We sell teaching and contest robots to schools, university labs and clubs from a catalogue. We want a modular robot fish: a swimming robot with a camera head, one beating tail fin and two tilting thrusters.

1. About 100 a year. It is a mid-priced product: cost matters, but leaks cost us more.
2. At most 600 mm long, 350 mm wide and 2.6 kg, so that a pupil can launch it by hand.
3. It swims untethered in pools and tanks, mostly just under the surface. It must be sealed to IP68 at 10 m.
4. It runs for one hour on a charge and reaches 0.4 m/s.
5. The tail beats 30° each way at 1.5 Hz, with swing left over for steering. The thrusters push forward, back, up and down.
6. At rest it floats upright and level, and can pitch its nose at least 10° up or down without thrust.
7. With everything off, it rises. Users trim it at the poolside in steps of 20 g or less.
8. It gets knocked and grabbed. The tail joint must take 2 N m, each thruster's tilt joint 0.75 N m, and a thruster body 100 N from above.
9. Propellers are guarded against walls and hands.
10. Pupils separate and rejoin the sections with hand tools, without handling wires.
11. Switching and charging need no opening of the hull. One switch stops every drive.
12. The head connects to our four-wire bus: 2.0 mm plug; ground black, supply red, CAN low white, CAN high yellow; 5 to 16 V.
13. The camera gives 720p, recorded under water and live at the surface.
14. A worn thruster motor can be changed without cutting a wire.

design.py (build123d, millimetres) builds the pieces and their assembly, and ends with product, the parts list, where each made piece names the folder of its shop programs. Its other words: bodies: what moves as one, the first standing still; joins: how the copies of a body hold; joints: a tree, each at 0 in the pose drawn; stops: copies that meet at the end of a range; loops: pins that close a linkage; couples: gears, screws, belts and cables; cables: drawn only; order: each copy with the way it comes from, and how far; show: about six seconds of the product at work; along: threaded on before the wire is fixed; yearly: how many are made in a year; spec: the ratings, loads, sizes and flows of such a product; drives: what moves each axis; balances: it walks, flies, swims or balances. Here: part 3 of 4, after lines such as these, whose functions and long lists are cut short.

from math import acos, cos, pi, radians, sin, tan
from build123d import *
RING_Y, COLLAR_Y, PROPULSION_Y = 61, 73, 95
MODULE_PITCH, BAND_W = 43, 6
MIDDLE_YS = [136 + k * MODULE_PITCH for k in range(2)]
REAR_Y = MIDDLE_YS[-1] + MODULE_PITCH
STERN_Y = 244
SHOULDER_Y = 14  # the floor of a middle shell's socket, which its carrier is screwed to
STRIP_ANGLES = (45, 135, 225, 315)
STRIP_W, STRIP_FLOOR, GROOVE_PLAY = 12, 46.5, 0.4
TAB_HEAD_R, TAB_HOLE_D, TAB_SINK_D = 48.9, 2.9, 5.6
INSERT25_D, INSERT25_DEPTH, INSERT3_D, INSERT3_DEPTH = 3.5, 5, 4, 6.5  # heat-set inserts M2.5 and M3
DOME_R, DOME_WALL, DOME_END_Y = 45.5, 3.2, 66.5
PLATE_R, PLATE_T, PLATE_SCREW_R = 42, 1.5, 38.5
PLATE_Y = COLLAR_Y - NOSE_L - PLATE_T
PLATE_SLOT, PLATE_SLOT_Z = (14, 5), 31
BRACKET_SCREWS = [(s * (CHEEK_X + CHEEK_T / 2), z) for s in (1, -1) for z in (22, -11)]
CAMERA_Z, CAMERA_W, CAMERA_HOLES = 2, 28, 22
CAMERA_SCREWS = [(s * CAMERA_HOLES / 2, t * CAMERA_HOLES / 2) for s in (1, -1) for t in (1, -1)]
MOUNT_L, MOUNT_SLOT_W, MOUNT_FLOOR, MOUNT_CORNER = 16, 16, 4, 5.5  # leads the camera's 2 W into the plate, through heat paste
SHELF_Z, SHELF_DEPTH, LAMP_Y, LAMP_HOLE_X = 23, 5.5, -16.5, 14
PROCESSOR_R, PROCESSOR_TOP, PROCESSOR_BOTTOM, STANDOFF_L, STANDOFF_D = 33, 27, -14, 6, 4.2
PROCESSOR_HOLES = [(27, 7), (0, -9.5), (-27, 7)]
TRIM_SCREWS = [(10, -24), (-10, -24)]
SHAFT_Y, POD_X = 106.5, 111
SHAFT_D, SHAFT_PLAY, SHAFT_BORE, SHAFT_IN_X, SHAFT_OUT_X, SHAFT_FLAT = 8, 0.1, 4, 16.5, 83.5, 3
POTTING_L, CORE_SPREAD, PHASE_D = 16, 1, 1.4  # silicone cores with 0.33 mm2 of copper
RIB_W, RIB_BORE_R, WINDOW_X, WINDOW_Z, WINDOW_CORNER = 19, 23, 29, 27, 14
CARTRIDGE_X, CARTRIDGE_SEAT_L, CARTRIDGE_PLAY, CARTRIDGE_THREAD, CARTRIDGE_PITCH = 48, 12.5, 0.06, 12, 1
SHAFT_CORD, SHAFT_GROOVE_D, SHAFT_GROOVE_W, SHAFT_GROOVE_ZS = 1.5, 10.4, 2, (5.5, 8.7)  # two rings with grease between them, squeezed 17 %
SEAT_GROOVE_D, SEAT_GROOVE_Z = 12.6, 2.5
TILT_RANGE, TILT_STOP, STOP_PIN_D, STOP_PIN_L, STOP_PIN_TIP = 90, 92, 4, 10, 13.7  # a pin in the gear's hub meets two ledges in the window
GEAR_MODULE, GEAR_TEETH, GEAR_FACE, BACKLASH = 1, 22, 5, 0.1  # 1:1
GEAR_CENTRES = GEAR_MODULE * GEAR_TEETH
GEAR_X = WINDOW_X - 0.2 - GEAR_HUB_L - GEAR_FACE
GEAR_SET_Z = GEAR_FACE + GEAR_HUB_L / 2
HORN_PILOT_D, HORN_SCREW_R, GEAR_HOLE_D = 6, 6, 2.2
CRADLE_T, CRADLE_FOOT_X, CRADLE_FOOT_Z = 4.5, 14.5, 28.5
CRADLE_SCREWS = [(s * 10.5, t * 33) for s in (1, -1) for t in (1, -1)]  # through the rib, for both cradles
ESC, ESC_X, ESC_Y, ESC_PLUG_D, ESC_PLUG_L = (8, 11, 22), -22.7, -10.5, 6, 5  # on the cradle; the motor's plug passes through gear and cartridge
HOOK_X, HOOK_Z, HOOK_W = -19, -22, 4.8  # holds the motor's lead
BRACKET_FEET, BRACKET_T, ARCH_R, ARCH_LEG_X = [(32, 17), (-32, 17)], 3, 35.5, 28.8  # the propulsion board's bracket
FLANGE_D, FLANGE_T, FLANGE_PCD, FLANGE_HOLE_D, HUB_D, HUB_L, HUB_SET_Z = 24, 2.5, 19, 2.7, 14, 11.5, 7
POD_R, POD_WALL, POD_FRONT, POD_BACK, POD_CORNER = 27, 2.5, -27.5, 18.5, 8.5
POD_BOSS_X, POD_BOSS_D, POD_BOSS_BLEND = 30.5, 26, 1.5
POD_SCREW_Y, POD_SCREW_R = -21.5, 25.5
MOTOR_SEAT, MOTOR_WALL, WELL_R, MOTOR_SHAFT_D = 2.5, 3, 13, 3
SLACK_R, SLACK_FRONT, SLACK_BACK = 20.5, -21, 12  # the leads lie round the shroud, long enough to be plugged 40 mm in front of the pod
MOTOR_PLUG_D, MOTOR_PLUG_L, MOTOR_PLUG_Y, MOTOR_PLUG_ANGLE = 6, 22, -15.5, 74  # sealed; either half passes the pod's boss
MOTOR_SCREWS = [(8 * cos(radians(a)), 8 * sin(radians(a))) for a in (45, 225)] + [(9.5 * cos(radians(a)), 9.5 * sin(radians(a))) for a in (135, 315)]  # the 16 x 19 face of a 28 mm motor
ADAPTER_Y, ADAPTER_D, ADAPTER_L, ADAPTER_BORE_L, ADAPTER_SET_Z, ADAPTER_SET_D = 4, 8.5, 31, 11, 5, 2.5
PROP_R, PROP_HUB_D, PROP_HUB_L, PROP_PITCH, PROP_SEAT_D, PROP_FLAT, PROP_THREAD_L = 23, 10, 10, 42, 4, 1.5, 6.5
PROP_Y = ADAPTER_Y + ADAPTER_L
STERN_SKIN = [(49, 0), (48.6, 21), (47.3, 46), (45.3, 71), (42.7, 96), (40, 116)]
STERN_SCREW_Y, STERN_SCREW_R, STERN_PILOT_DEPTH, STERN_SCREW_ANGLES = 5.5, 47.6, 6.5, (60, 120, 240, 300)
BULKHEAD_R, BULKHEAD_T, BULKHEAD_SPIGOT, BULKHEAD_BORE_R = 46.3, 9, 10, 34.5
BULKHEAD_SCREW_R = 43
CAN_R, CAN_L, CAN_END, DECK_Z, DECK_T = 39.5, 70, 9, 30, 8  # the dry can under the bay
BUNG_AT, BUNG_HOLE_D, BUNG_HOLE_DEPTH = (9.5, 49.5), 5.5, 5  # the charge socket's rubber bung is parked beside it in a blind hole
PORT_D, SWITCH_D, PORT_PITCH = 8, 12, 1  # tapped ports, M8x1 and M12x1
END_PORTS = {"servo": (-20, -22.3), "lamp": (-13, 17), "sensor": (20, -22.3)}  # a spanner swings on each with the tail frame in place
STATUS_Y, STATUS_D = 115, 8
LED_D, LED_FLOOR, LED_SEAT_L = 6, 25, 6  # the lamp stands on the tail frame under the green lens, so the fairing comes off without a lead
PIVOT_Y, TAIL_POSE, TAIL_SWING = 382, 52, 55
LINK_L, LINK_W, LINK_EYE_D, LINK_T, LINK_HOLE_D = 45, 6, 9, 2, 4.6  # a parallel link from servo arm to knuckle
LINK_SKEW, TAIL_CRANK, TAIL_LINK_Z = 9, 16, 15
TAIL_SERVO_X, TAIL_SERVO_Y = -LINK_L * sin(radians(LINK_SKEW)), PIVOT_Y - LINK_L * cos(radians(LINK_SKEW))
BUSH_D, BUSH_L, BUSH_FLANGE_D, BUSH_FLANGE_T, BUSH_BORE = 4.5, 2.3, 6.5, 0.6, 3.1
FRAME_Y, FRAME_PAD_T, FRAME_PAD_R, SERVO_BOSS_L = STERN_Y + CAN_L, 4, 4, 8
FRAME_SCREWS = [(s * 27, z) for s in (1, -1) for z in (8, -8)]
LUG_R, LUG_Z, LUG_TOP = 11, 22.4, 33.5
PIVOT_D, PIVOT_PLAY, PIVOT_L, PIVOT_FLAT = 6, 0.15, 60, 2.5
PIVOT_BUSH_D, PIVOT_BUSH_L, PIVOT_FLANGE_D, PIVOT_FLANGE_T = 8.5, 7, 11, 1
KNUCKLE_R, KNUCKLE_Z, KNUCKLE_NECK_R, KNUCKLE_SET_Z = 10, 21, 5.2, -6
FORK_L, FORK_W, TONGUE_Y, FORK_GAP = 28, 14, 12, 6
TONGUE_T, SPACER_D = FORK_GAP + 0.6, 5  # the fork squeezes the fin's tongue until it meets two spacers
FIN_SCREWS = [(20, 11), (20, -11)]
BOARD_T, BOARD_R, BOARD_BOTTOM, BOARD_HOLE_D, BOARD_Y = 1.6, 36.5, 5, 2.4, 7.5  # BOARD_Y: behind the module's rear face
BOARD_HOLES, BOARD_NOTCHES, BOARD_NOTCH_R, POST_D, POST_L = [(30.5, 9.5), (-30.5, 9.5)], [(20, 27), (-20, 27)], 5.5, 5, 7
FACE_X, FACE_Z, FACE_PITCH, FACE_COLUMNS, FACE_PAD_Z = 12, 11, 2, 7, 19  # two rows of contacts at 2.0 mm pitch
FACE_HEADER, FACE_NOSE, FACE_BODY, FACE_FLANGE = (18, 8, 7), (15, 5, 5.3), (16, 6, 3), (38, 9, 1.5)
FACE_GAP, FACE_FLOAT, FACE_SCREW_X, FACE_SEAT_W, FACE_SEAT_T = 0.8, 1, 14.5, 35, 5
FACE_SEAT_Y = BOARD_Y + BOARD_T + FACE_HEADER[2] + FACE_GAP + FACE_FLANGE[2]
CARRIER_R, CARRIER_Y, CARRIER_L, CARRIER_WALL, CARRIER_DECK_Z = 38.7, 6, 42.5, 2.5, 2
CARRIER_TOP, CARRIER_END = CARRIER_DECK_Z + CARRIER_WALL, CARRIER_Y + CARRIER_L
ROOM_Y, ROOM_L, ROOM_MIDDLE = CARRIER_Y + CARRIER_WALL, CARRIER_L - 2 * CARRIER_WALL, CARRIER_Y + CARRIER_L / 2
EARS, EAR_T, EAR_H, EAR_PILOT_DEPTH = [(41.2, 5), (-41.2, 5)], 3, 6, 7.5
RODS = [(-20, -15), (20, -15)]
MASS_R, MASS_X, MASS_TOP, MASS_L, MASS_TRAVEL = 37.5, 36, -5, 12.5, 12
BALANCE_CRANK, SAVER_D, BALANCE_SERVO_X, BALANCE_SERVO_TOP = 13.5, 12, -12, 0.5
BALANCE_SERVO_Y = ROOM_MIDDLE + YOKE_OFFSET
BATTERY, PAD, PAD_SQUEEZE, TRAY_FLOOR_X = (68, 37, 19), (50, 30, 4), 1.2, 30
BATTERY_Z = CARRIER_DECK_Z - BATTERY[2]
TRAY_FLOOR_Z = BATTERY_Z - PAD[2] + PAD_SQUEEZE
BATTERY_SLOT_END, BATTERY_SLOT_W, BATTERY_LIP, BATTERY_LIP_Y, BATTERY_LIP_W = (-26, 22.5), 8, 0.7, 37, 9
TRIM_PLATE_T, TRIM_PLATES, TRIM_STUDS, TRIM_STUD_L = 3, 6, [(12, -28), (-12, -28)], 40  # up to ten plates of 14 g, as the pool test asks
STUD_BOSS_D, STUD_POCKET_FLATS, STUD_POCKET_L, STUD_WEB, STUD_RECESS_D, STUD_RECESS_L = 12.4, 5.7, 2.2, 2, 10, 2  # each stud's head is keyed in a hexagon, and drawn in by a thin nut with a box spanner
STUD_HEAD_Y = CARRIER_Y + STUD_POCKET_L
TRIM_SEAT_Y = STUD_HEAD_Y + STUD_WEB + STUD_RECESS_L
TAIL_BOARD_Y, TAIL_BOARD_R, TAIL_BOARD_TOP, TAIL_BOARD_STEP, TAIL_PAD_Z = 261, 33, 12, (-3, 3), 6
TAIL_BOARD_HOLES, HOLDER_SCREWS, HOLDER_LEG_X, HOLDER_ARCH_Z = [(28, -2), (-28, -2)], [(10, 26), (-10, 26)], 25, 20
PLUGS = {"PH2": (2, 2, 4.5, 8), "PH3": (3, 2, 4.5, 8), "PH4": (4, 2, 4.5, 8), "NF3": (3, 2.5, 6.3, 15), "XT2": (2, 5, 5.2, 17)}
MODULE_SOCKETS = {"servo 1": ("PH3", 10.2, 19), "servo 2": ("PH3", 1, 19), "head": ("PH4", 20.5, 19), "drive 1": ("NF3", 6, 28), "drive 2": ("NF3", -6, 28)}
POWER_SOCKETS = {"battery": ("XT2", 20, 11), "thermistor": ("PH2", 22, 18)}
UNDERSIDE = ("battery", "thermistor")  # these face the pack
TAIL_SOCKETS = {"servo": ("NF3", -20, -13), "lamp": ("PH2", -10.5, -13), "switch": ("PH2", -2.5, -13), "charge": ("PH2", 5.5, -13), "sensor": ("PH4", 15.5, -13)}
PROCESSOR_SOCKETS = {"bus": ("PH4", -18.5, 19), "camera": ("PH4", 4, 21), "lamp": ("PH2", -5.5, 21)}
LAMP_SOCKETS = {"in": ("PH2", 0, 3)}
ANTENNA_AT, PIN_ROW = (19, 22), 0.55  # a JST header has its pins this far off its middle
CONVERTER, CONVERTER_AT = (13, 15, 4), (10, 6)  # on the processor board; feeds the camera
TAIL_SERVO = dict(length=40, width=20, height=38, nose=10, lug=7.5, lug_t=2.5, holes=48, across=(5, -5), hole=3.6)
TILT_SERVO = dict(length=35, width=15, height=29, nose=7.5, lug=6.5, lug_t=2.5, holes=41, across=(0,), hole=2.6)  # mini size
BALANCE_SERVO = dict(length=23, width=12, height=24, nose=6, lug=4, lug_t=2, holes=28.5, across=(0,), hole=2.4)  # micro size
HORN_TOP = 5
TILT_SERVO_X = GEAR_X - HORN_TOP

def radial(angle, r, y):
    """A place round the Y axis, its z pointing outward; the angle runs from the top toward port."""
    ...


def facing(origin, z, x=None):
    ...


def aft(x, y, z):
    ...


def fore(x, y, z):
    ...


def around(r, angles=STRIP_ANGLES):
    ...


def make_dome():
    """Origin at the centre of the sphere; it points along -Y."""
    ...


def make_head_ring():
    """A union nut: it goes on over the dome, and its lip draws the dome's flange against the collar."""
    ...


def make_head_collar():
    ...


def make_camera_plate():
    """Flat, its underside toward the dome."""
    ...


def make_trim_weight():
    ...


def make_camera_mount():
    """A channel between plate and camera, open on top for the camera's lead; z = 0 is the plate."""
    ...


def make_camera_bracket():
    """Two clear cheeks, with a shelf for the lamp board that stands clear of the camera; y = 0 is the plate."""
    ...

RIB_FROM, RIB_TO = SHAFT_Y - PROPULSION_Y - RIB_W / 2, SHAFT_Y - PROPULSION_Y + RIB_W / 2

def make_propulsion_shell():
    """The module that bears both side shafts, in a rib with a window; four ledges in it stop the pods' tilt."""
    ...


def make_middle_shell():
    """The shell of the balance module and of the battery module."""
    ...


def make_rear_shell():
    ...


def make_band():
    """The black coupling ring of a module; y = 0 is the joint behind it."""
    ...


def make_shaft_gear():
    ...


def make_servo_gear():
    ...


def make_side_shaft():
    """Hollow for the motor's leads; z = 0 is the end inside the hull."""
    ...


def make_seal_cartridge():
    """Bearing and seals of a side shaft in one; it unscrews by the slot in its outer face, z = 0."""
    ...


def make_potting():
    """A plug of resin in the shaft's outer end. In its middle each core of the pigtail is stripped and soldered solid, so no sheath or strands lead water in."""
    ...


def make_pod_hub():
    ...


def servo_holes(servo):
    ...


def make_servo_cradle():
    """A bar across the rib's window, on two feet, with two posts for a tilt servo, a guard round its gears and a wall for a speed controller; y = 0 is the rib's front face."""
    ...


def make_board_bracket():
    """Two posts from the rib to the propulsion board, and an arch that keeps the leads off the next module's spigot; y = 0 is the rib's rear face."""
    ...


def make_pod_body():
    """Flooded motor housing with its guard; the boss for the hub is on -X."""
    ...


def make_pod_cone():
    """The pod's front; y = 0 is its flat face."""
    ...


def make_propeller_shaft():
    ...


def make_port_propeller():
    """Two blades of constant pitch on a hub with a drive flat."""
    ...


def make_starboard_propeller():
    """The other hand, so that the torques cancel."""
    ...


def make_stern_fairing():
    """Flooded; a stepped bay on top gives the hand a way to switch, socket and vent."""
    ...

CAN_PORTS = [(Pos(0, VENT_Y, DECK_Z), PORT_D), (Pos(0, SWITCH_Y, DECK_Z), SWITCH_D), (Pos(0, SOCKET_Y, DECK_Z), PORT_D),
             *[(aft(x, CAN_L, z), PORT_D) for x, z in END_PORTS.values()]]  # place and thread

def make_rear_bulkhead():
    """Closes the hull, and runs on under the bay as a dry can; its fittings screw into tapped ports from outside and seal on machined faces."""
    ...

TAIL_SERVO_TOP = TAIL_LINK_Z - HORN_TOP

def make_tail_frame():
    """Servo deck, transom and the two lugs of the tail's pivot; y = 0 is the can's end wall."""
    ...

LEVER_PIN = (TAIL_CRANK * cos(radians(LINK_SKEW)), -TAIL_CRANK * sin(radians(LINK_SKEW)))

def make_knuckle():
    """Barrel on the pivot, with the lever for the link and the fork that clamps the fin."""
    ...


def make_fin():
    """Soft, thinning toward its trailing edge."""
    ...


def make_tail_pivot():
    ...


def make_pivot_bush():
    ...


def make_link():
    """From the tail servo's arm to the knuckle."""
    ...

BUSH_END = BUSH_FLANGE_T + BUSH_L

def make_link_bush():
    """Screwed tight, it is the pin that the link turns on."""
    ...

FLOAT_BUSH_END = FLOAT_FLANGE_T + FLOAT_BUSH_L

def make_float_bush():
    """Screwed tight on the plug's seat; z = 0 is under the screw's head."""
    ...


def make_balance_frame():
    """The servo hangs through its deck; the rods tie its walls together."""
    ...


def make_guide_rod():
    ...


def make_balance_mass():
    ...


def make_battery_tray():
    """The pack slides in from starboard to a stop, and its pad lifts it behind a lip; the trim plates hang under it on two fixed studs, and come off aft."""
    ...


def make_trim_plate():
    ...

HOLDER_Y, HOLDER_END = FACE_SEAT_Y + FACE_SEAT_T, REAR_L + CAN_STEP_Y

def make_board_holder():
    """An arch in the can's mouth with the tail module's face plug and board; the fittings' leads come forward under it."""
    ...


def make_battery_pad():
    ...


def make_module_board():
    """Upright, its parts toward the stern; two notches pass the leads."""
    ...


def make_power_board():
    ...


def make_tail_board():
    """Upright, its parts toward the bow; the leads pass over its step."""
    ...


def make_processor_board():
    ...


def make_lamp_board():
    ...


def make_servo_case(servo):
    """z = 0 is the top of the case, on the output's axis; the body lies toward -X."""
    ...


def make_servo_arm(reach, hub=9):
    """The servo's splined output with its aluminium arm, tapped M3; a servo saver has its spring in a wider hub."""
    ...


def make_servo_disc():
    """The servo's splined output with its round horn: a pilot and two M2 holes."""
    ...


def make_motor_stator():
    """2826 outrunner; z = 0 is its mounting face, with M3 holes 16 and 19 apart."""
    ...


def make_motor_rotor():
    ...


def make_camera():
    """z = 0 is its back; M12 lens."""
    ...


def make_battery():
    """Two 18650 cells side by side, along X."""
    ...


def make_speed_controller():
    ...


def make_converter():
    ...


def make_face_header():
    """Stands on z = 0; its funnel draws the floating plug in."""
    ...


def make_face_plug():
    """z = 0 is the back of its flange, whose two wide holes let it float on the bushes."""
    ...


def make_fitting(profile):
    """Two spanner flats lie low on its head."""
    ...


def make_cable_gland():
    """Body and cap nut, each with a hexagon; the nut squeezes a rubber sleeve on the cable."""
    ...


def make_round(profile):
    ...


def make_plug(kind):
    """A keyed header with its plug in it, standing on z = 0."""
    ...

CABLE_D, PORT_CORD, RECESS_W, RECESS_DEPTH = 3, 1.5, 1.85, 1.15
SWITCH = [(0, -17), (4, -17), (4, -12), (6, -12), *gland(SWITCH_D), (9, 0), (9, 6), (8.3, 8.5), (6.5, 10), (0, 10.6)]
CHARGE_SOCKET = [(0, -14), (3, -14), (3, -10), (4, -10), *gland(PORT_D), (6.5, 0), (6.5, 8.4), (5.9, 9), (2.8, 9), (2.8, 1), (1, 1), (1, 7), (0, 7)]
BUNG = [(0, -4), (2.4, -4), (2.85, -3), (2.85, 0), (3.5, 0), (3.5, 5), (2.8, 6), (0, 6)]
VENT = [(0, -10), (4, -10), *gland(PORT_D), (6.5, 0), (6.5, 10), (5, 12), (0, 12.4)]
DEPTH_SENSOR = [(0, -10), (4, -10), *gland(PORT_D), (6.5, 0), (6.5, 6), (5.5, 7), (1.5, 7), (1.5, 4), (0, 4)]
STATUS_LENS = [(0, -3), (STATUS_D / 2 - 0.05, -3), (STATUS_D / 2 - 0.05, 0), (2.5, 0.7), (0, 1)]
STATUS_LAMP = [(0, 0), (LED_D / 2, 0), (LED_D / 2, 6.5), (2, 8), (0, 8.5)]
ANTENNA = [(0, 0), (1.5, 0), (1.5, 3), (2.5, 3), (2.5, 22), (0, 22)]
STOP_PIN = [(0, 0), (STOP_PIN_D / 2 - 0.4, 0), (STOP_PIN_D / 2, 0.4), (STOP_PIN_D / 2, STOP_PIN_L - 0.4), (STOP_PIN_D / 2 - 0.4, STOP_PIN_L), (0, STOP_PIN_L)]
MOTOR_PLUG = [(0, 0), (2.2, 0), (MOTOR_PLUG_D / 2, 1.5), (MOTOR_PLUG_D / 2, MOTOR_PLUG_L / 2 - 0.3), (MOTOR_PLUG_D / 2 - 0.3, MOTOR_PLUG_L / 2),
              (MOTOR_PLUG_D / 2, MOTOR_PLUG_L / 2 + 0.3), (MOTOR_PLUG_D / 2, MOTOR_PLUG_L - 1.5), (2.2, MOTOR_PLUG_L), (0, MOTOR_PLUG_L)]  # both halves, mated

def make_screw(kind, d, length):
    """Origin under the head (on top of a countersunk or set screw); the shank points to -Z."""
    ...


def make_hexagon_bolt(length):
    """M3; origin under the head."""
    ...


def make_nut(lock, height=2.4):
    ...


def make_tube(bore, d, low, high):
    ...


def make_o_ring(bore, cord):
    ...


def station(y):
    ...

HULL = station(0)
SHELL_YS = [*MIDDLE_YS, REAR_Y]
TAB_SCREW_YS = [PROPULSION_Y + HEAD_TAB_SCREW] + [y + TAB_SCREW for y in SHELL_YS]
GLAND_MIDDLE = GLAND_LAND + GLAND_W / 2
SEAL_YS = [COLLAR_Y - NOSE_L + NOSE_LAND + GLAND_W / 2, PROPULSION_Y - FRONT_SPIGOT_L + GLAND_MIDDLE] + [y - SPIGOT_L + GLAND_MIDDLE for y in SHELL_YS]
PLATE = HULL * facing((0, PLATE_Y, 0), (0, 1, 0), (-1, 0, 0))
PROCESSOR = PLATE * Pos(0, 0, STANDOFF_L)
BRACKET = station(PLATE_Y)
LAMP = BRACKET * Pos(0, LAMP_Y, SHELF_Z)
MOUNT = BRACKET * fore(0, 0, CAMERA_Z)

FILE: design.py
CAMERA = MOUNT * Pos(0, 0, MOUNT_L)

SIDES = [station(SHAFT_Y), station(SHAFT_Y) * Rot(0, 180, 0)]  # port, starboard
PODS = [side * Pos(POD_X, 0, 0) for side in SIDES]
DRIVES = [station(SHAFT_Y), station(SHAFT_Y) * Rot(0, 0, 180)]  # the port servo lies ahead of its shaft, the starboard one behind


def outward(x):
    return facing((x, 0, 0), (1, 0, 0), (0, -1, 0))


HUBS = [pod * facing((-POD_BOSS_X, 0, 0), (-1, 0, 0), (0, -1, 0)) for pod in PODS]
SHAFT_GEARS = [side * outward(GEAR_X) for side in SIDES]
TILT_SERVOS = [drive * facing((TILT_SERVO_X, -GEAR_CENTRES, 0), (1, 0, 0), (0, 0, 1)) for drive in DRIVES]
TILT_HORNS = [servo * Rot(0, 0, 90) for servo in TILT_SERVOS]
CRADLES = [drive * Pos(0, -RIB_W / 2, 0) for drive in DRIVES]
MOTORS = [pod * aft(0, MOTOR_SEAT, 0) for pod in PODS]
ADAPTERS = [pod * aft(0, ADAPTER_Y, 0) for pod in PODS]

CARTRIDGES = [side * facing((CARTRIDGE_X, 0, 0), (-1, 0, 0)) for side in SIDES]
ESCS = [cradle * Pos(ESC_X, ESC_Y, 0) for cradle in CRADLES]  # each lies across the hull from its motor
RIB = station(PROPULSION_Y + RIB_TO)

BALANCE_BAY, BATTERY_BAY, TAIL_BAY = map(station, SHELL_YS)
FACE_BOARDS = [HULL * facing((0, y + BOARD_Y, 0), (0, 1, 0), (-1, 0, 0)) for y in SHELL_YS]  # propulsion, balance, battery
FACE_PLUGS = [HULL * fore(FACE_X, y + FACE_SEAT_Y, FACE_Z) for y in SHELL_YS]
FLOAT_SCREWS = {f"face {k}": [face * Pos(s * FACE_SCREW_X, 0, FLOAT_BUSH_END) for s in (1, -1)] for k, face in enumerate(FACE_PLUGS)}
TAIL_BOARD = HULL * fore(0, TAIL_BOARD_Y + BOARD_T, 0)
TRIM_STACK = [BATTERY_BAY * fore(0, TRIM_SEAT_Y + (k + 1) * TRIM_PLATE_T, 0) for k in range(TRIM_PLATES)]
STERN, FRAME = station(STERN_Y), station(FRAME_Y)
PORTS = [STERN * place for place, _ in CAN_PORTS]  # vent, switch, socket, servo lead, lamp lead, sensor
STATUS = STERN * Pos(0, STATUS_Y, STERN_SKIN[-1][0] - 0.2)

TAIL = station(PIVOT_Y) * Rot(0, 0, TAIL_POSE)
TAIL_SERVO_AT = HULL * Pos(TAIL_SERVO_X, TAIL_SERVO_Y, TAIL_SERVO_TOP)
TAIL_CASE, TAIL_ARM = TAIL_SERVO_AT * Rot(0, 0, 180), TAIL_SERVO_AT * Rot(0, 0, TAIL_POSE - LINK_SKEW)
PINS = [TAIL_ARM * Pos(TAIL_CRANK, 0, HORN_TOP), TAIL * Pos(*LEVER_PIN, TAIL_LINK_Z)]  # on the arm and on the knuckle
LINK_LIFT = (BUSH_L - LINK_T) / 2
BALANCE_CASE = BALANCE_BAY * facing((BALANCE_SERVO_X, BALANCE_SERVO_Y, BALANCE_SERVO_TOP), (0, 0, -1))
BALANCE_ARM = BALANCE_CASE * Rot(0, 0, 180)
CRANK_PIN = BALANCE_ARM * Pos(BALANCE_CRANK, 0, HORN_TOP)

BRAIN, PROPULSION, BALANCE, POWER, TAIL_NODE = "Processor board-1", "Module board-1", "Module board-2", "Power board-1", "Tail board-1"
BOARDS = {BRAIN: (PROCESSOR, PROCESSOR_SOCKETS), "Lamp board-1": (LAMP, LAMP_SOCKETS), PROPULSION: (FACE_BOARDS[0], MODULE_SOCKETS),
          BALANCE: (FACE_BOARDS[1], {"servo 1": MODULE_SOCKETS["servo 1"]}), POWER: (FACE_BOARDS[2], POWER_SOCKETS), TAIL_NODE: (TAIL_BOARD, TAIL_SOCKETS)}
PLUG_NAMES = {"PH2": "Two-way plug", "PH3": "Servo plug", "PH4": "Bus plug", "NF3": "Drive plug", "XT2": "Battery plug"}


def socket_place(board, name):
    place, fitted = BOARDS[board]
    _, x, y = fitted[name]
    return place * (Pos(x, y) * Rot(180, 0, 0) if name in UNDERSIDE else Pos(x, y, BOARD_T))


def sockets(kind):
    """Board and place of every fitted socket of that kind."""
    return [(board, socket_place(board, name)) for board, (_, fitted) in BOARDS.items() for name in fitted if fitted[name][0] == kind]


# Screws by kind: each group is put in at one step
TAPPING22 = {
    "plate": [HULL * fore(x, PLATE_Y, z) for x, z in around(PLATE_SCREW_R)],
    "bracket": [HULL * aft(x, PLATE_Y + PLATE_T, z) for x, z in BRACKET_SCREWS],
    "lamp": [LAMP * Pos(s * LAMP_HOLE_X, 0, BOARD_T) for s in (1, -1)],
    "balance": [BALANCE_CASE * facing((x, y, -BALANCE_SERVO["lug"] - BALANCE_SERVO["lug_t"]), (0, 0, -1)) for x, y in servo_holes(BALANCE_SERVO)],
    **{f"board {k}": [board * Pos(x, y, BOARD_T) for x, y in BOARD_HOLES] for k, board in enumerate(FACE_BOARDS)},
    "tail board": [HULL * aft(x, TAIL_BOARD_Y + BOARD_T, z) for x, z in TAIL_BOARD_HOLES],
    **FLOAT_SCREWS}
SHELL_SCREWS = {
    **{f"cone {k}": [pod * radial(a, POD_SCREW_R, POD_SCREW_Y) for a in STRIP_ANGLES] for k, pod in enumerate(PODS)},
    "fairing": [STERN * radial(a, STERN_SCREW_R, STERN_SCREW_Y) for a in STERN_SCREW_ANGLES]}
TAPPING29 = {
    "bracket": [RIB * aft(x, BRACKET_T, z) for x, z in BRACKET_FEET],
    "holder": [TAIL_BAY * fore(x, HOLDER_Y, z) for x, z in HOLDER_SCREWS],
    "tail servo": [TAIL_CASE * Pos(x, y, -TAIL_SERVO["lug"]) for x, y in servo_holes(TAIL_SERVO)]}
EAR_SCREWS = {k: [station(y) * aft(x, SHOULDER_Y + EAR_T, z) for x, z in EARS] for k, y in enumerate(MIDDLE_YS)}
ROD_SCREWS = {"all": [BALANCE_BAY * end for x, z in RODS for end in (fore(x, CARRIER_Y, z), aft(x, CARRIER_END, z))]}
TILT_SCREWS = {k: [servo * Pos(x, y, -TILT_SERVO["lug"]) for x, y in servo_holes(TILT_SERVO)] for k, servo in enumerate(TILT_SERVOS)}
TAPPING29_LONG = {k: [cradle * fore(x, -CRADLE_T, z) for x, z in CRADLE_SCREWS] for k, cradle in enumerate(CRADLES)}
BUTTON6 = {
    "processor": [PROCESSOR * Pos(x, y, BOARD_T) for x, y in PROCESSOR_HOLES],
    **{f"motor {k}": [pod * aft(x, MOTOR_SEAT + MOTOR_WALL, z) for x, z in MOTOR_SCREWS] for k, pod in enumerate(PODS)},
    "tail arm": [PINS[0] * Pos(0, 0, BUSH_END)]}
BUTTON8 = {
    "trim": [HULL * fore(x, PLATE_Y, z) for x, z in TRIM_SCREWS], "frame": [FRAME * aft(x, FRAME_PAD_T, z) for x, z in FRAME_SCREWS]}
CAP2 = {f"gear {k}": [horn * Pos(s * HORN_SCREW_R, 0, HORN_TOP + GEAR_FACE) for s in (1, -1)] for k, horn in enumerate(TILT_HORNS)}
CAP2_LONG = {"all": [MOUNT * facing((x, y, -PLATE_T), (0, 0, -1)) for x, y in CAMERA_SCREWS]}
INSERT25 = {
    **{f"shell {k}": [HULL * radial(a, STRIP_FLOOR, y) for a in STRIP_ANGLES] for k, y in enumerate(TAB_SCREW_YS)},
    **{f"pod {k}": [hub * Pos(x, y) for x, y in around(FLANGE_PCD / 2)] for k, hub in enumerate(HUBS)}}
INSERT3 = {
    "rear shell": [STERN * aft(x, 0, z) for x, z in around(BULKHEAD_SCREW_R)], "can": [FRAME * aft(x, 0, z) for x, z in FRAME_SCREWS],
    "barrel": [TAIL * facing((KNUCKLE_R, 0, KNUCKLE_SET_Z), (1, 0, 0))]}
SET3 = {
    **{f"hub {k}": [hub * facing((SHAFT_FLAT + 4, 0, HUB_SET_Z), (1, 0, 0))] for k, hub in enumerate(HUBS)},
    **{f"gear {k}": [gear * facing((SHAFT_FLAT + 4, 0, GEAR_SET_Z), (1, 0, 0))] for k, gear in enumerate(SHAFT_GEARS)}}
SET25 = {k: [adapter * facing((1.2 + 3, 0, ADAPTER_SET_Z), (1, 0, 0))] for k, adapter in enumerate(ADAPTERS)}
TAB_SCREWS = {k: [HULL * radial(a, TAB_HEAD_R, y) for a in STRIP_ANGLES] for k, y in enumerate(TAB_SCREW_YS)}
HUB_SCREWS = {k: [hub * Pos(x, y, FLANGE_T) for x, y in around(FLANGE_PCD / 2)] for k, hub in enumerate(HUBS)}
BULKHEAD_SCREWS = {"all": [STERN * aft(x, BULKHEAD_T, z) for x, z in around(BULKHEAD_SCREW_R)]}
FASTENERS = {"Small tapping screw": TAPPING22, "Shell screw": SHELL_SCREWS, "Tapping screw": TAPPING29, "Short button screw": BUTTON6, "Button screw": BUTTON8,
             "Small cap screw": CAP2, "Small insert": INSERT25, "Insert": INSERT3, "Set screw": SET3, "Tab screw": TAB_SCREWS, "Hub screw": HUB_SCREWS,
             "Bulkhead screw": BULKHEAD_SCREWS, "Servo screw": TILT_SCREWS, "Cradle screw": TAPPING29_LONG, "Small set screw": SET25,
             "Ear screw": EAR_SCREWS, "Rod screw": ROD_SCREWS, "Camera screw": CAP2_LONG}


def copies(piece, places):
    """The piece at each of the places; a dictionary gives them in groups."""
    return [place * piece for place in (sum(places.values(), []) if isinstance(places, dict) else places)]


if __name__ == "__main__":
    assembly = Compound(children=[
        station(PROPULSION_Y) * make_propulsion_shell(),  # Propulsion shell-1
        *copies(make_middle_shell(), map(station, MIDDLE_YS)),  # Middle shell
        station(REAR_Y) * make_rear_shell(),  # Rear shell-1
        *copies(make_band(), map(station, SHELL_YS)),  # Band
        *copies(make_o_ring(84.5, 2), [HULL * aft(0, y, 0) for y in SEAL_YS]),  # Module O-ring
        station(DOME_R) * make_dome(),  # Dome-1
        station(RING_Y) * make_head_ring(),  # Head ring-1
        station(COLLAR_Y) * make_head_collar(),  # Head collar-1
        PLATE * make_camera_plate(),  # Camera plate-1
        *copies(make_tube(3, STANDOFF_D, 0, STANDOFF_L), [PLATE * Pos(x, y) for x, y in PROCESSOR_HOLES]),  # Standoff
        station(PLATE_Y + PLATE_T) * make_trim_weight(),  # Trim weight-1
        BRACKET * make_camera_bracket(),  # Camera bracket-1
        MOUNT * make_camera_mount(),  # Camera mount-1
        CAMERA * make_camera(),  # Camera-1
        LAMP * make_lamp_board(),  # Lamp board-1
        PROCESSOR * make_processor_board(),  # Processor board-1
        PROCESSOR * Pos(*ANTENNA_AT, BOARD_T) * make_round(ANTENNA),  # Antenna-1
        PROCESSOR * Pos(*CONVERTER_AT, BOARD_T) * make_converter(),  # Camera converter-1
        *copies(make_seal_cartridge(), CARTRIDGES),  # Seal cartridge
        *copies(make_o_ring(7.8, SHAFT_CORD), [seal * Pos(0, 0, z + SHAFT_GROOVE_W / 2) for seal in CARTRIDGES for z in SHAFT_GROOVE_ZS]),  # Shaft O-ring
        *copies(make_o_ring(12.5, SHAFT_CORD), [seal * Pos(0, 0, SEAT_GROOVE_Z + SHAFT_GROOVE_W / 2) for seal in CARTRIDGES]),  # Cartridge O-ring
        *copies(make_side_shaft(), [side * outward(SHAFT_IN_X) for side in SIDES]),  # Side shaft
        *copies(make_potting(), [side * outward(SHAFT_OUT_X - POTTING_L) for side in SIDES]),  # Potting
        *copies(make_shaft_gear(), SHAFT_GEARS),  # Shaft gear
        *copies(make_round(STOP_PIN), [gear * facing((STOP_PIN_L - STOP_PIN_TIP, 0, GEAR_SET_Z), (-1, 0, 0)) for gear in SHAFT_GEARS]),  # Stop pin
        *copies(make_servo_cradle(), CRADLES),  # Servo cradle
        *copies(make_speed_controller(), ESCS),  # Speed controller
        *copies(make_servo_case(TILT_SERVO), TILT_SERVOS),  # Tilt servo
        *copies(make_servo_disc(), TILT_HORNS),  # Tilt servo horn
        *copies(make_servo_gear(), [horn * Pos(0, 0, HORN_TOP) for horn in TILT_HORNS]),  # Servo gear

        *copies(make_pod_hub(), HUBS),  # Pod hub
        *copies(make_pod_body(), PODS),  # Pod body
        *copies(make_pod_cone(), [pod * Pos(0, POD_FRONT, 0) for pod in PODS]),  # Pod cone
        *copies(make_motor_stator(), MOTORS),  # Thruster stator
        *copies(make_motor_rotor(), MOTORS),  # Thruster rotor
        *copies(make_round(MOTOR_PLUG), [pod * radial(MOTOR_PLUG_ANGLE, SLACK_R, MOTOR_PLUG_Y) * aft(0, 0, 0) for pod in PODS]),  # Motor plug
        *copies(make_propeller_shaft(), ADAPTERS),  # Propeller shaft
        PODS[0] * aft(0, PROP_Y, 0) * make_port_propeller(),  # Port propeller-1
        PODS[1] * aft(0, PROP_Y, 0) * make_starboard_propeller(),  # Starboard propeller-1
        *copies(make_nut(True), [pod * aft(0, PROP_Y + PROP_HUB_L, 0) for pod in PODS]),  # Propeller nut
        RIB * make_board_bracket(),  # Board bracket-1
        BALANCE_BAY * make_balance_frame(),  # Balance frame-1
        *copies(make_guide_rod(), [BALANCE_BAY * aft(x, ROOM_Y, z) for x, z in RODS]),  # Guide rod
        BALANCE_BAY * Pos(0, ROOM_MIDDLE - MASS_L / 2, 0) * make_balance_mass(),  # Balance mass-1
        BALANCE_CASE * make_servo_case(BALANCE_SERVO),  # Balance servo-1
        BALANCE_ARM * make_servo_arm(BALANCE_CRANK, SAVER_D),  # Balance servo arm-1
        CRANK_PIN * make_screw("cap", 3, 4),  # Crank pin-1
        BATTERY_BAY * make_battery_tray(),  # Battery tray-1
        BATTERY_BAY * Pos(0, ROOM_MIDDLE, BATTERY_Z + BATTERY[2] / 2) * make_battery(),  # Battery-1
        BATTERY_BAY * Pos(0, ROOM_MIDDLE, TRAY_FLOOR_Z) * make_battery_pad(),  # Battery pad-1
        *copies(make_trim_plate(), TRIM_STACK),  # Trim plate
        *copies(make_hexagon_bolt(TRIM_STUD_L), [BATTERY_BAY * fore(x, STUD_HEAD_Y, z) for x, z in TRIM_STUDS]),  # Trim screw
        *copies(make_nut(False, 1.5), [BATTERY_BAY * aft(x, STUD_HEAD_Y + STUD_WEB, z) for x, z in TRIM_STUDS]),  # Stud nut
        *copies(make_nut(True), [BATTERY_BAY * aft(x, TRIM_SEAT_Y + TRIM_PLATES * TRIM_PLATE_T, z) for x, z in TRIM_STUDS]),  # Trim nut
        TAIL_BAY * make_board_holder(),  # Board holder-1
        *copies(make_module_board(), FACE_BOARDS[:2]),  # Module board
        FACE_BOARDS[2] * make_power_board(),  # Power board-1
        TAIL_BOARD * make_tail_board(),  # Tail board-1
        *copies(make_face_header(), [board * Pos(-FACE_X, FACE_Z, BOARD_T) for board in FACE_BOARDS]),  # Face header
        *copies(make_face_plug(), FACE_PLUGS),  # Face plug
        *copies(make_float_bush(), [screw * Rot(180, 0, 0) for pair in FLOAT_SCREWS.values() for screw in pair]),  # Float bush
        *copies(make_plug("PH2"), [place for _, place in sockets("PH2")]),  # Two-way plug
        *copies(make_plug("PH3"), [place for _, place in sockets("PH3")]),  # Servo plug
        *copies(make_plug("PH4"), [place for _, place in sockets("PH4")]),  # Bus plug
        *copies(make_plug("NF3"), [place for _, place in sockets("NF3")]),  # Drive plug
        *copies(make_plug("XT2"), [place for _, place in sockets("XT2")]),  # Battery plug
        STERN * make_rear_bulkhead(),  # Rear bulkhead-1
        STERN * aft(0, GLAND_MIDDLE - BULKHEAD_SPIGOT, 0) * make_o_ring(74.5, 2),  # Bulkhead O-ring-1
        PORTS[0] * make_fitting(VENT),  # Vent plug-1
        PORTS[1] * make_fitting(SWITCH),  # Main switch-1
        PORTS[2] * make_fitting(CHARGE_SOCKET),  # Charge socket-1
        STERN * Pos(*BUNG_AT, DECK_Z) * make_round(BUNG),  # Socket bung-1
        *copies(make_cable_gland(), PORTS[3:5]),  # Penetrator
        PORTS[5] * make_fitting(DEPTH_SENSOR),  # Depth sensor-1
        *copies(make_o_ring(PORT_D, PORT_CORD), [port * Pos(0, 0, RECESS_DEPTH / 2) for port in PORTS[:1] + PORTS[2:]]),  # Port O-ring
        PORTS[1] * Pos(0, 0, RECESS_DEPTH / 2) * make_o_ring(SWITCH_D, PORT_CORD),  # Switch O-ring-1
        STERN * make_stern_fairing(),  # Stern fairing-1
        STATUS * make_round(STATUS_LENS),  # Status lens-1
        STERN * Pos(0, STATUS_Y, LED_FLOOR) * make_round(STATUS_LAMP),  # Status lamp-1
        FRAME * make_tail_frame(),  # Tail frame-1
        TAIL_CASE * make_servo_case(TAIL_SERVO),  # Tail servo-1
        TAIL_ARM * make_servo_arm(TAIL_CRANK),  # Tail servo arm-1
        *copies(make_pivot_bush(), [station(PIVOT_Y) * facing((0, 0, s * (LUG_Z - PIVOT_FLANGE_T)), (0, 0, s)) for s in (1, -1)]),  # Pivot bush
        TAIL * Pos(0, 0, -PIVOT_L / 2) * make_tail_pivot(),  # Tail pivot-1
        TAIL * make_knuckle(),  # Knuckle-1
        TAIL * facing((PIVOT_FLAT + 6, 0, KNUCKLE_SET_Z), (1, 0, 0)) * make_screw("set", 3, 6),  # Pivot set screw-1
        TAIL * make_fin(),  # Fin-1
        *copies(make_tube(3.2, SPACER_D, -FORK_GAP / 2, FORK_GAP / 2), [TAIL * facing((0, y, z), (1, 0, 0)) for y, z in FIN_SCREWS]),  # Fin spacer
        *copies(make_screw("button", 3, 14), [TAIL * facing((6, y, z), (1, 0, 0)) for y, z in FIN_SCREWS]),  # Fin screw
        *copies(make_nut(False), [TAIL * facing((-5.5, y, z), (-1, 0, 0)) for y, z in FIN_SCREWS]),  # Fin nut
        Pos(PINS[0].position) * Pos(0, 0, LINK_LIFT) * Rot(0, 0, 90 - LINK_SKEW) * make_link(),  # Link-1
        *copies(make_link_bush(), [pin * facing((0, 0, BUSH_END), (0, 0, -1)) for pin in PINS]),  # Link bush
        *copies(make_screw("sunk", 2.5, 6), TAB_SCREWS),  # Tab screw
        *copies(make_tube(2.5, INSERT25_D, -4, 0), INSERT25),  # Small insert
        *copies(make_tube(3, INSERT3_D, -5, 0), INSERT3),  # Insert
        *copies(make_screw("tapping", 2.2, 6.5), TAPPING22),  # Small tapping screw
        *copies(make_screw("tapping", 2.2, 6.5), SHELL_SCREWS),  # Shell screw
        *copies(make_screw("tapping", 2.9, 9.5), TAPPING29),  # Tapping screw
        *copies(make_screw("button", 3, 6), BUTTON6),  # Short button screw
        *copies(make_screw("button", 3, 8), BUTTON8),  # Button screw
        *copies(make_screw("cap", 2, 8), CAP2),  # Small cap screw
        *copies(make_screw("cap", 2, 22), CAP2_LONG),  # Camera screw
        *copies(make_screw("cap", 2.5, 6), HUB_SCREWS),  # Hub screw
        *copies(make_screw("cap", 3, 14), BULKHEAD_SCREWS),  # Bulkhead screw
        *copies(make_screw("set", 3, 4), SET3),  # Set screw
        *copies(make_screw("set", ADAPTER_SET_D, 3), SET25),  # Small set screw
        *copies(make_screw("tapping", 2.2, 9.5), TILT_SCREWS),  # Servo screw
        *copies(make_screw("tapping", 2.9, 13), TAPPING29_LONG),  # Cradle screw
        *copies(make_screw("tapping", 2.2, 9.5), EAR_SCREWS),  # Ear screw
        *copies(make_screw("sunk", 3, 8), ROD_SCREWS),  # Rod screw
        PINS[1] * make_tube(3, INSERT3_D, -8, 0),  # Lever insert-1
        PINS[1] * Pos(0, 0, BUSH_END) * make_screw("button", 3, 10),  # Lever screw-1
    ])


# ================================================================ product
X, Y, Z = [1, 0, 0], [0, 1, 0], [0, 0, 1]
STARBOARD, FORWARD, DOWN = [-1, 0, 0], [0, -1, 0], [0, 0, -1]
YELLOW, BLACK, STEEL = "#f7b50c paint", "black plastic", "stainless steel"
SIDE_NAMES, OUT, IN = ("port", "starboard"), (X, STARBOARD), (STARBOARD, X)


def point(place):
    return [round(v, 3) for v in place.position]


def axis(place):
    return [round(v, 4) for v in Plane(place).z_dir]


def group(piece, key):
    """Name and place of each fastener of one group."""
    keyed = [(k, place) for k, places in FASTENERS[piece].items() for place in places]
    return [(f"{piece}-{n + 1}", place) for n, (k, place) in enumerate(keyed) if k == key]


def names(piece, *keys):
    return [name for key in keys for name, _ in group(piece, key)]


def put(what, way=None, travel=20, **more):
    return {"put": [what] if isinstance(what, str) else what, **({"from": way, "travel": travel} if way else {}), **more}


def each_along_its_axis(placed, travel):
    ways = {}
    for name, place in placed:
        ways.setdefault(tuple(axis(place)), []).append(name)
    return [put(some, list(way), travel) for way, some in ways.items()]


def fasten(piece, key):
    """The steps that put in one group of fasteners."""
    return each_along_its_axis(group(piece, key), 16)


def aside(name, steps, way, travel, **more):
    return [{"group": name, "steps": steps}, put("@" + name, way, travel, **more)]


def plugs_on(board):
    return [(f"{name}-{n + 1}", place) for kind, name in PLUG_NAMES.items() for n, (on, place) in enumerate(sockets(kind)) if on == board]


def board_steps(board, *more, way=None):
    place = BOARDS[board][0]
    return aside(board.lower().replace("-", " "), [put(board), *each_along_its_axis(plugs_on(board) + [(name, place) for name in more], 10)], way or axis(place), 20)


def plug(board, socket):
    """Where a lead leaves its plug, in hull sizes."""
    return (HULL.inverse() * socket_place(board, socket) * Pos(0, 0, PLUGS[BOARDS[board][1][socket][0]][3])).position


def over(spot, z):
    return (spot.X, spot.Y, z)


def behind(spot, y):
    return (spot.X, y, spot.Z)


def lead(kind, corners, body="hull", on=(), spread=None):
    """The cores of one lead, side by side through corners in hull sizes and bent at three diameters; on: a straight end on a moving body."""
    d, colours = LEADS[kind]
    spread = spread or (d / 2 / sin(pi / len(colours)) if len(colours) > 1 else 0)
    corners = [Vector(c) for c in corners]
    ways = [(b - a).normalized() for a, b in zip(corners, corners[1:])]
    side = Vector(FORWARD) if abs(ways[0].X) > 0.999 else Plane(corners[0], z_dir=ways[0]).x_dir
    through = [(name, Vector(at), ways[0], side) for name, at in [*on, (body, corners[0])]]
    for corner, before, after in zip(corners[1:], ways, ways[1:]):
        bend = before.get_angle(after)
        cut = (3.05 * d + spread) * tan(radians(bend) / 2)
        through.append((body, corner - before * cut, before, side))
        side = side.rotate(Axis((0, 0, 0), before.cross(after)), bend)
        through.append((body, corner + after * cut, after, side))
    through.append((body, corners[-1], ways[-1], side))
    through = [p for p, q in zip(through, [None] + through) if not q or (p[1] - q[1]).length > 0.3]
    return [{"d": d, "finish": colour + " rubber", "through": [
        [name, point(HULL * Pos(at + (side * cos(turn) + way.cross(side) * sin(turn)) * spread)), [round(v, 4) for v in way]] for name, at, way, side in through]}
        for k, colour in enumerate(colours) for turn in [2 * pi * k / len(colours)]]


def u_turn(x, y, z, end):
    """The last corners of a lead that runs along the hull at x, z, and turns back at y into its plug."""
    return [(x, y, z), behind(end, y), end]


def made(folder, material, finish, **more):
    return {"folder": folder, "material": material, "finish": finish, **more}


def thread(male, d, pitch, a, b):
    return {"male": male, "d": d, "pitch": pitch, "from": list(a), "to": list(b)}


def fitting(name, finish, grams, d, length, **more):
    return {"bought": name, "finish": finish, "grams": grams, "threads": [thread(True, d, PORT_PITCH, (0, 0, 0), (0, 0, -length))], **more}


def standard(name):
    return {"bought": name, "material": "stainless steel 316", "finish": STEEL}


def o_ring(size):
    return {"bought": f"ORING {size}", "material": "rubber NBR", "finish": "black rubber"}


def pod_steps(k):
    """The pigtail is drawn into the bare shaft and potted there, and then gets its dry plug. Its sealed socket goes through boss and slot into the empty pod,
    and is plugged to the motor in front of it; so a worn motor comes out with cone, propeller and four screws, and no wire is cut."""
    n = k + 1
    return [
        put(f"Pod body-{n}"), *fasten("Small insert", f"pod {k}"), put(f"Pod hub-{n}", IN[k]), *fasten("Hub screw", k),
        *aside(f"{SIDE_NAMES[k]} shaft", [put(f"Side shaft-{n}"), put(f"Potting-{n}", in_place="poured")], IN[k], 20), *fasten("Set screw", f"hub {k}"),
        *aside(f"{SIDE_NAMES[k]} motor", [put([f"Thruster stator-{n}", f"Thruster rotor-{n}"]), put(f"Propeller shaft-{n}", Y), *fasten("Small set screw", k)], FORWARD, 90),
        *fasten("Short button screw", f"motor {k}"), put(f"Motor plug-{n}", FORWARD, 35),
        put(f"Pod cone-{n}", FORWARD), *fasten("Shell screw", f"cone {k}"), put(f"{SIDE_NAMES[k].capitalize()} propeller-1", Y), put(f"Propeller nut-{n}", Y)]


def side_steps(k):
    n = k + 1
    seal = [put(f"Seal cartridge-{n}"), put(f"Shaft O-ring-{2 * n}", OUT[k], 12), put(f"Shaft O-ring-{2 * n - 1}", OUT[k], 9), put(f"Cartridge O-ring-{n}", OUT[k], 6)]
    return [*aside(f"{SIDE_NAMES[k]} seal", seal, OUT[k], 22), *aside(f"{SIDE_NAMES[k]} thruster", pod_steps(k), OUT[k], 40),
            {"group": f"{SIDE_NAMES[k]} gear", "steps": [put(f"Shaft gear-{n}"), put(f"Stop pin-{n}", Y, 10)]},
            put(f"@{SIDE_NAMES[k]} gear", path=[[IN[k][0] * 13, 0, 0], [0, -45, 0]]), put(names("Set screw", f"gear {k}"), FORWARD, 35)]


def tilt_steps(k):
    n, way = k + 1, (FORWARD, Y)[k]
    steps = [put(f"Servo cradle-{n}"), put([f"Tilt servo-{n}", f"Tilt servo horn-{n}"], way, 30), *fasten("Servo screw", k),
             put(f"Servo gear-{n}", OUT[k]), *fasten("Small cap screw", f"gear {k}"), put(f"Speed controller-{n}", IN[k], 10)]
    return [*aside(f"{SIDE_NAMES[k]} tilt drive", steps, way, 45), *fasten("Cradle screw", k)]


def face_plug_steps(k):
    return [put(f"Face plug-{k + 1}", FORWARD, 10), put([f"Float bush-{2 * k + n}" for n in (1, 2)], FORWARD, 10), *fasten("Small tapping screw", f"face {k}")]


def face_board_steps(k, board):
    return [*board_steps(board, f"Face header-{k + 1}"), *fasten("Small tapping screw", f"board {k}")]


def module_steps(k, shell, *more):
    """A module is built aside, pushed into the one ahead, and held by that one's four tabs."""
    steps = [put(shell), *fasten("Small insert", f"shell {k}"), put(f"Module O-ring-{k + 2}", FORWARD, 8), *more]
    return [*aside(f"module {k + 1}", steps, Y, 30), *fasten("Tab screw", k)]


CAMERA_STEPS = [
    put("Camera plate-1"), put([f"Standoff-{n}" for n in (1, 2, 3)], FORWARD, 10), put("Trim weight-1", Y), *fasten("Button screw", "trim"),
    put("Camera mount-1", FORWARD), put("Camera-1", FORWARD), put(names("Camera screw", "all"), Y, 25),
    *aside("lamp", [put("Camera bracket-1"), *board_steps("Lamp board-1"), *fasten("Small tapping screw", "lamp")], FORWARD, 45),
    *fasten("Small tapping screw", "bracket"), *board_steps("Processor board-1", "Antenna-1", "Camera converter-1"), *fasten("Short button screw", "processor")]
HEAD_STEPS = [
    put("Head collar-1"), put("Module O-ring-1", FORWARD, 8), *aside("camera", CAMERA_STEPS, FORWARD, 35), *fasten("Small tapping screw", "plate"),
    put("Dome-1", FORWARD, 65), put("Head ring-1", FORWARD, 75)]
BALANCE_STEPS = [
    put("Balance frame-1"), put(["Balance servo-1", "Balance servo arm-1"], Z, 35), *fasten("Small tapping screw", "balance"), put("Crank pin-1", DOWN, 40),
    *aside("slider", [put("Balance mass-1"), put(["Guide rod-1", "Guide rod-2"], Y, 30)], DOWN, 40), *fasten("Rod screw", "all"), *face_plug_steps(0), *face_board_steps(1, BALANCE)]
BATTERY_STEPS = [
    put("Battery tray-1"), put("Battery pad-1", STARBOARD, 65), put("Battery-1", path=[[0, 0, -BATTERY_LIP], [-75, 0, 0]]), put(["Trim screw-1", "Trim screw-2"], FORWARD, 45),
    put(["Stud nut-1", "Stud nut-2"], Y, 45), *[put(f"Trim plate-{k + 1}", Y, 45) for k in range(TRIM_PLATES)], put(["Trim nut-1", "Trim nut-2"], Y, 35), *face_plug_steps(1), *face_board_steps(2, POWER)]
FIN_WAY, FIN_SIDE = axis(TAIL * aft(0, 0, 0)), axis(TAIL * outward(0))
KNUCKLE_STEPS = [put("Knuckle-1"), put("Lever insert-1", Z, 16), *fasten("Insert", "barrel")]
HOLDER_STEPS = [put("Board holder-1"), *face_plug_steps(2), *board_steps(TAIL_NODE, way=Y), *fasten("Small tapping screw", "tail board")]
# The leads of tail servo and lamp get their plugs' housings after they are through their glands
# The glands' cap nuts are then drawn tight in place: the servo's from below, the lamp's from above.
# All five leads then hang out of the can's mouth; the holder goes in over them, and they are plugged from the front, at most 19 mm inside the mouth.
CAN_STEPS = [
    put("Rear bulkhead-1"), *fasten("Insert", "can"), put("Bulkhead O-ring-1", FORWARD, 8),
    put(["Port O-ring-1", "Port O-ring-2", "Switch O-ring-1"], Z), put("Main switch-1", Z, 25), put(["Vent plug-1", "Charge socket-1"], Z, 25), put("Socket bung-1", Z, 10),
    put([f"Port O-ring-{n}" for n in (3, 4, 5)], Y), put(["Penetrator-1", "Penetrator-2", "Depth sensor-1"], Y),
    *aside("tail frame", [put("Tail frame-1"), put("Pivot bush-1", path=[[0, 0, -10], [0, 25, 0]]), put("Pivot bush-2", path=[[0, 0, 10], [0, 25, 0]])], Y, 20),
    *fasten("Button screw", "frame"), put(["Tail servo-1", "Tail servo arm-1"], Z, 60), *fasten("Tapping screw", "tail servo"),
    *aside("knuckle", KNUCKLE_STEPS, Y, 30), put("Tail pivot-1", DOWN, 70), put("Pivot set screw-1", FIN_SIDE),
    put("Link-1", axis(Rot(0, 0, -LINK_SKEW) * aft(0, 0, 0)), 60), put(["Link bush-1", "Link bush-2"], Z, 25), *fasten("Short button screw", "tail arm"), put("Lever screw-1", Z, 16),
    put("Status lamp-1", Z, 10), *aside("holder", HOLDER_STEPS, FORWARD, 35), *fasten("Tapping screw", "holder")]
TAIL_STEPS = [
    *fasten("Insert", "rear shell"), *aside("can", CAN_STEPS, Y, 20), *fasten("Bulkhead screw", "all"),
    *aside("fairing", [put("Stern fairing-1"), put("Status lens-1", Z, 10)], Y, 170), *fasten("Shell screw", "fairing"),
    *aside("fin", [put("Fin-1"), put(["Fin spacer-1", "Fin spacer-2"], FIN_SIDE, 10)], FIN_WAY, 25), put(["Fin nut-1", "Fin nut-2"], [-v for v in FIN_SIDE]), put(["Fin screw-1", "Fin screw-2"], FIN_SIDE)]
# Each module is built and wired by itself, with its sockets in the open at its rear face, or at the front in the tail module; only the head's looped lead is plugged as two modules are joined.
ORDER = [
    put("Propulsion shell-1"), *fasten("Small insert", "shell 0"), put("Band-1", Y, 35), put("Module O-ring-2", FORWARD, 8),
    *side_steps(0), *side_steps(1), *tilt_steps(0), *tilt_steps(1), put("Board bracket-1", Y, 30), *fasten("Tapping screw", "bracket"), *face_board_steps(0, PROPULSION),
    *aside("head", HEAD_STEPS, FORWARD, 35), *fasten("Tab screw", 0),
    *module_steps(1, "Middle shell-1", put("Band-2", Y, 35), *aside("balance", BALANCE_STEPS, Y, 45), *fasten("Ear screw", 0)),
    *module_steps(2, "Middle shell-2", put("Band-3", Y, 35), *aside("battery", BATTERY_STEPS, Y, 45), *fasten("Ear screw", 1)),
    *module_steps(3, "Rear shell-1", *TAIL_STEPS)]

# Source: the 7.4 V, 3 Ah pack (20 A, with protection and balancing), by an XT30 plug to the power board's 15 A fuse and a transistor that the main switch
# turns on; the switch thus stops every drive. Each module face has 14 contacts of 4 A: 4 drive, 5 ground, logic, CAN high and low, switch, charge.
# Drive rail, 7.4 V, 12.7 A with every motor stalled (9.2 A forward of the pack, 3.5 A aft); each motor has a fuse of its own:
#   Thrusters, limited to 3 A each by their controllers: propulsion board, 4 A fuse, 8 A plug, controller, three phases through the hollow shaft and a sealed 5 A plug in the pod; speed from back-EMF.
#   Tilt servos, 1.3 A each at stall: propulsion board, 2 A fuse and plug.  Balance servo, 0.6 A: balance board, likewise.
#   Tail servo, 3.5 A at stall: tail board, 5 A fuse, 8 A plug.  Each servo's potentiometer is its encoder; no axis has a brake.
# Logic rail, 7.4 V, 0.8 A, behind a resettable fuse of 1.5 A that no motor shares: three module controllers (0.2 A) and, by the head's lead, the processor board with
#   inertial sensor and 433 MHz radio (0.25 A at 3.3 V, from a step-down converter that loses 0.1 W), camera (0.3 A, through a converter that makes 9 V from 5 to 16 V) and lamp board (0.04 A). Each board makes its own 3.3 V.
#   Tail board: status lamp, and depth sensor by I2C. The CAN bus is ended on the processor board and on the tail board.
# Charge rail, 15 V, 0.7 A: socket, 1.5 A fuse and a diode that keeps the wet socket dead (tail board), then the power board's charge controller,
#   which gives 1 A up to 8.4 V and stops when the pack's thermistor reads under 0 or over 40 C. The vent blows off at 0.3 bar.
# The camera records on its card under water; its Wi-Fi reaches only when the dome is at the surface.
# The firmware, which must stop all motors when the radio is lost, is no part of this design
FACE_ROWS = [["DRIVE", "DRIVE", "GND", "GND", "CANL", "VBUS", "SWITCH"], ["DRIVE", "DRIVE", "GND", "GND", "CANH", "GND", "CHARGE"]]  # lower and upper, from the hull's middle outward
FACE_CORES = {"DRIVE": "red", "GND": "black", "VBUS": "orange", "CANL": "white", "CANH": "yellow", "SWITCH": "blue", "CHARGE": "green"}
LEADS = {"battery": (2, ["red", "black"]), "thruster": (1.5, ["red", "black", "white"]), "charge": (1.2, ["red", "black"]), "pair": (0.9, ["red", "black"]),
         "bus": (1.1, ["black", "red", "white", "yellow"]), "data": (0.8, ["black", "red", "white", "green"]), "servo": (0.9, ["brown", "red", "orange"]),
         "motor": (PHASE_D, ["black"] * 3), "pigtail": (PHASE_D, ["blue", "black", "yellow"]), "phase": (PHASE_D, ["blue", "yellow", "black"]),
         "sheathed": (CABLE_D, ["black"]),  # core diameter and colours
         **{net: (1.3, [colour]) for net, colour in FACE_CORES.items()}}
TILT_LEAD_X, ESC_TOP = TILT_SERVO_X - TILT_SERVO["height"] + 3, ESC[2] / 2
CAN_INSIDE_Y = FRAME_Y + DEPTH_SENSOR[0][1]
SERVO_PORT, LAMP_PORT, SENSOR_PORT = END_PORTS.values()


def motor_lead(k):
    """The motor's lead runs under the shroud to the sealed plug, and the pigtail over it to the joints in the resin; from there loose cores take the pod's tilt as a twist in the shaft's bore."""
    way, pod, splice, esc_y, beside = OUT[k][0], f"{SIDE_NAMES[k]} pod", SHAFT_OUT_X - POTTING_L / 2, ESC_Y - RIB_W / 2, 180 - MOTOR_PLUG_ANGLE
    at = lambda x, y=0, z=0: (way * x, SHAFT_Y + way * y, z)
    in_pod = lambda angle, y, r=SLACK_R: (HULL.inverse() * PODS[k] * radial(angle, r, y)).position
    motor = [in_pod(270, 0, WELL_R), in_pod(270, 0, SLACK_R + 1), *[in_pod(a, 0) for a in (225, 185, 145, beside)],
             in_pod(beside, SLACK_FRONT), in_pod(MOTOR_PLUG_ANGLE, SLACK_FRONT), in_pod(MOTOR_PLUG_ANGLE, MOTOR_PLUG_Y)]
    pigtail = [at(splice), in_pod(270, 0), *[in_pod(a, SLACK_BACK) for a in (270, 311, 352, 33, MOTOR_PLUG_ANGLE)], in_pod(MOTOR_PLUG_ANGLE, MOTOR_PLUG_Y + MOTOR_PLUG_L)]
    return lead("motor", motor, pod) + lead("pigtail", pigtail, pod, spread=CORE_SPREAD) + lead(
        "phase", [at(SHAFT_IN_X), at(7), at(5, -3.5, HOOK_Z), at(-15.3, -6.5, HOOK_Z), at(ESC_X, esc_y, HOOK_Z), at(ESC_X, esc_y, -ESC_TOP - ESC_PLUG_L)],
        on=[(pod, at(splice)), (pod, at(SHAFT_OUT_X - POTTING_L))], spread=CORE_SPREAD)


def face_lead(shell_y, board_y, pad_z):
    """Fourteen cores from a module's face plug to its own board."""
    start = shell_y + FACE_SEAT_Y + FACE_BODY[2]
    return [core for row, nets in enumerate(FACE_ROWS) for column, net in enumerate(nets)
            for x, rise in [(FACE_X + (column - (FACE_COLUMNS - 1) / 2) * FACE_PITCH, (row - 0.5) * FACE_PITCH)]
            for core in lead(net, [(x, start, FACE_Z + rise), (x, start + 4, FACE_Z + rise), (x, board_y - 4, pad_z + rise), (x, board_y, pad_z + rise)])]


CABLES = sum([
    *[face_lead(y, y + MODULE_PITCH + BOARD_Y, FACE_PAD_Z) for y in MIDDLE_YS], face_lead(REAR_Y, TAIL_BOARD_Y, TAIL_PAD_Z),
    # Head; its bus lead lies in an S on the front cradle's roof, so that the head comes 55 mm off before it is unplugged
    lead("data", [(-2, PLATE_Y - MOUNT_L, CAMERA_Z + 6), (-2, 49, CAMERA_Z + 6), (-4, 49, PLATE_SLOT_Z), *u_turn(-4, 79, PLATE_SLOT_Z, plug(BRAIN, "camera"))]),
    lead("pair", [plug("Lamp board-1", "in"), over(plug("Lamp board-1", "in"), 36.6), (2, 46.8, 36.6), (4, 51.5, PLATE_SLOT_Z), *u_turn(4, 79, PLATE_SLOT_Z, plug(BRAIN, "lamp"))]),
    lead("bus", [plug(BRAIN, "bus"), behind(plug(BRAIN, "bus"), 81), (-9.5, 81, 17), (-9.5, 89.5, 17), (18.5, 89.5, 17), (18.5, 103, 18), (-18.5, 108, 22.5), (-18.5, 116, 22.5),
                 (-22.3, 124, 24.5), (-22.3, 146, 24.5), (-22.5, 151.5, 27.6), *u_turn(-22.5, 157.3, 27.6, plug(PROPULSION, "head"))]),
    # Propulsion module
    motor_lead(0), motor_lead(1),
    lead("thruster", [(-20.5, 90.3, ESC_TOP), (-20.5, 90.3, 17.5), (-19.2, 100, 17.5), (-19.2, 122, 17.5), (-18.3, 135, 27.6), *u_turn(-18.3, 166, 27.6, plug(PROPULSION, "drive 1"))]),
    lead("thruster", [(20.5, 122.7, ESC_TOP), (20.5, 122.7, 19), (19, 133, 27.3), *u_turn(19, 166, 27.3, plug(PROPULSION, "drive 2"))]),
    lead("servo", [(TILT_LEAD_X, SHAFT_Y - GEAR_CENTRES, TILT_SERVO["nose"]), (TILT_LEAD_X, SHAFT_Y - GEAR_CENTRES, 16.8), (-15.7, 92, 16.8), (-15.7, 124, 16.8), (-18, 138, 24),
                   *u_turn(-18, 156.6, 24, plug(PROPULSION, "servo 1"))]),
    lead("servo", [(-TILT_LEAD_X, SHAFT_Y + GEAR_CENTRES, TILT_SERVO["nose"]), (-TILT_LEAD_X, SHAFT_Y + GEAR_CENTRES, 18), (18, 138, 24), *u_turn(18, 156.6, 24, plug(PROPULSION, "servo 2"))]),
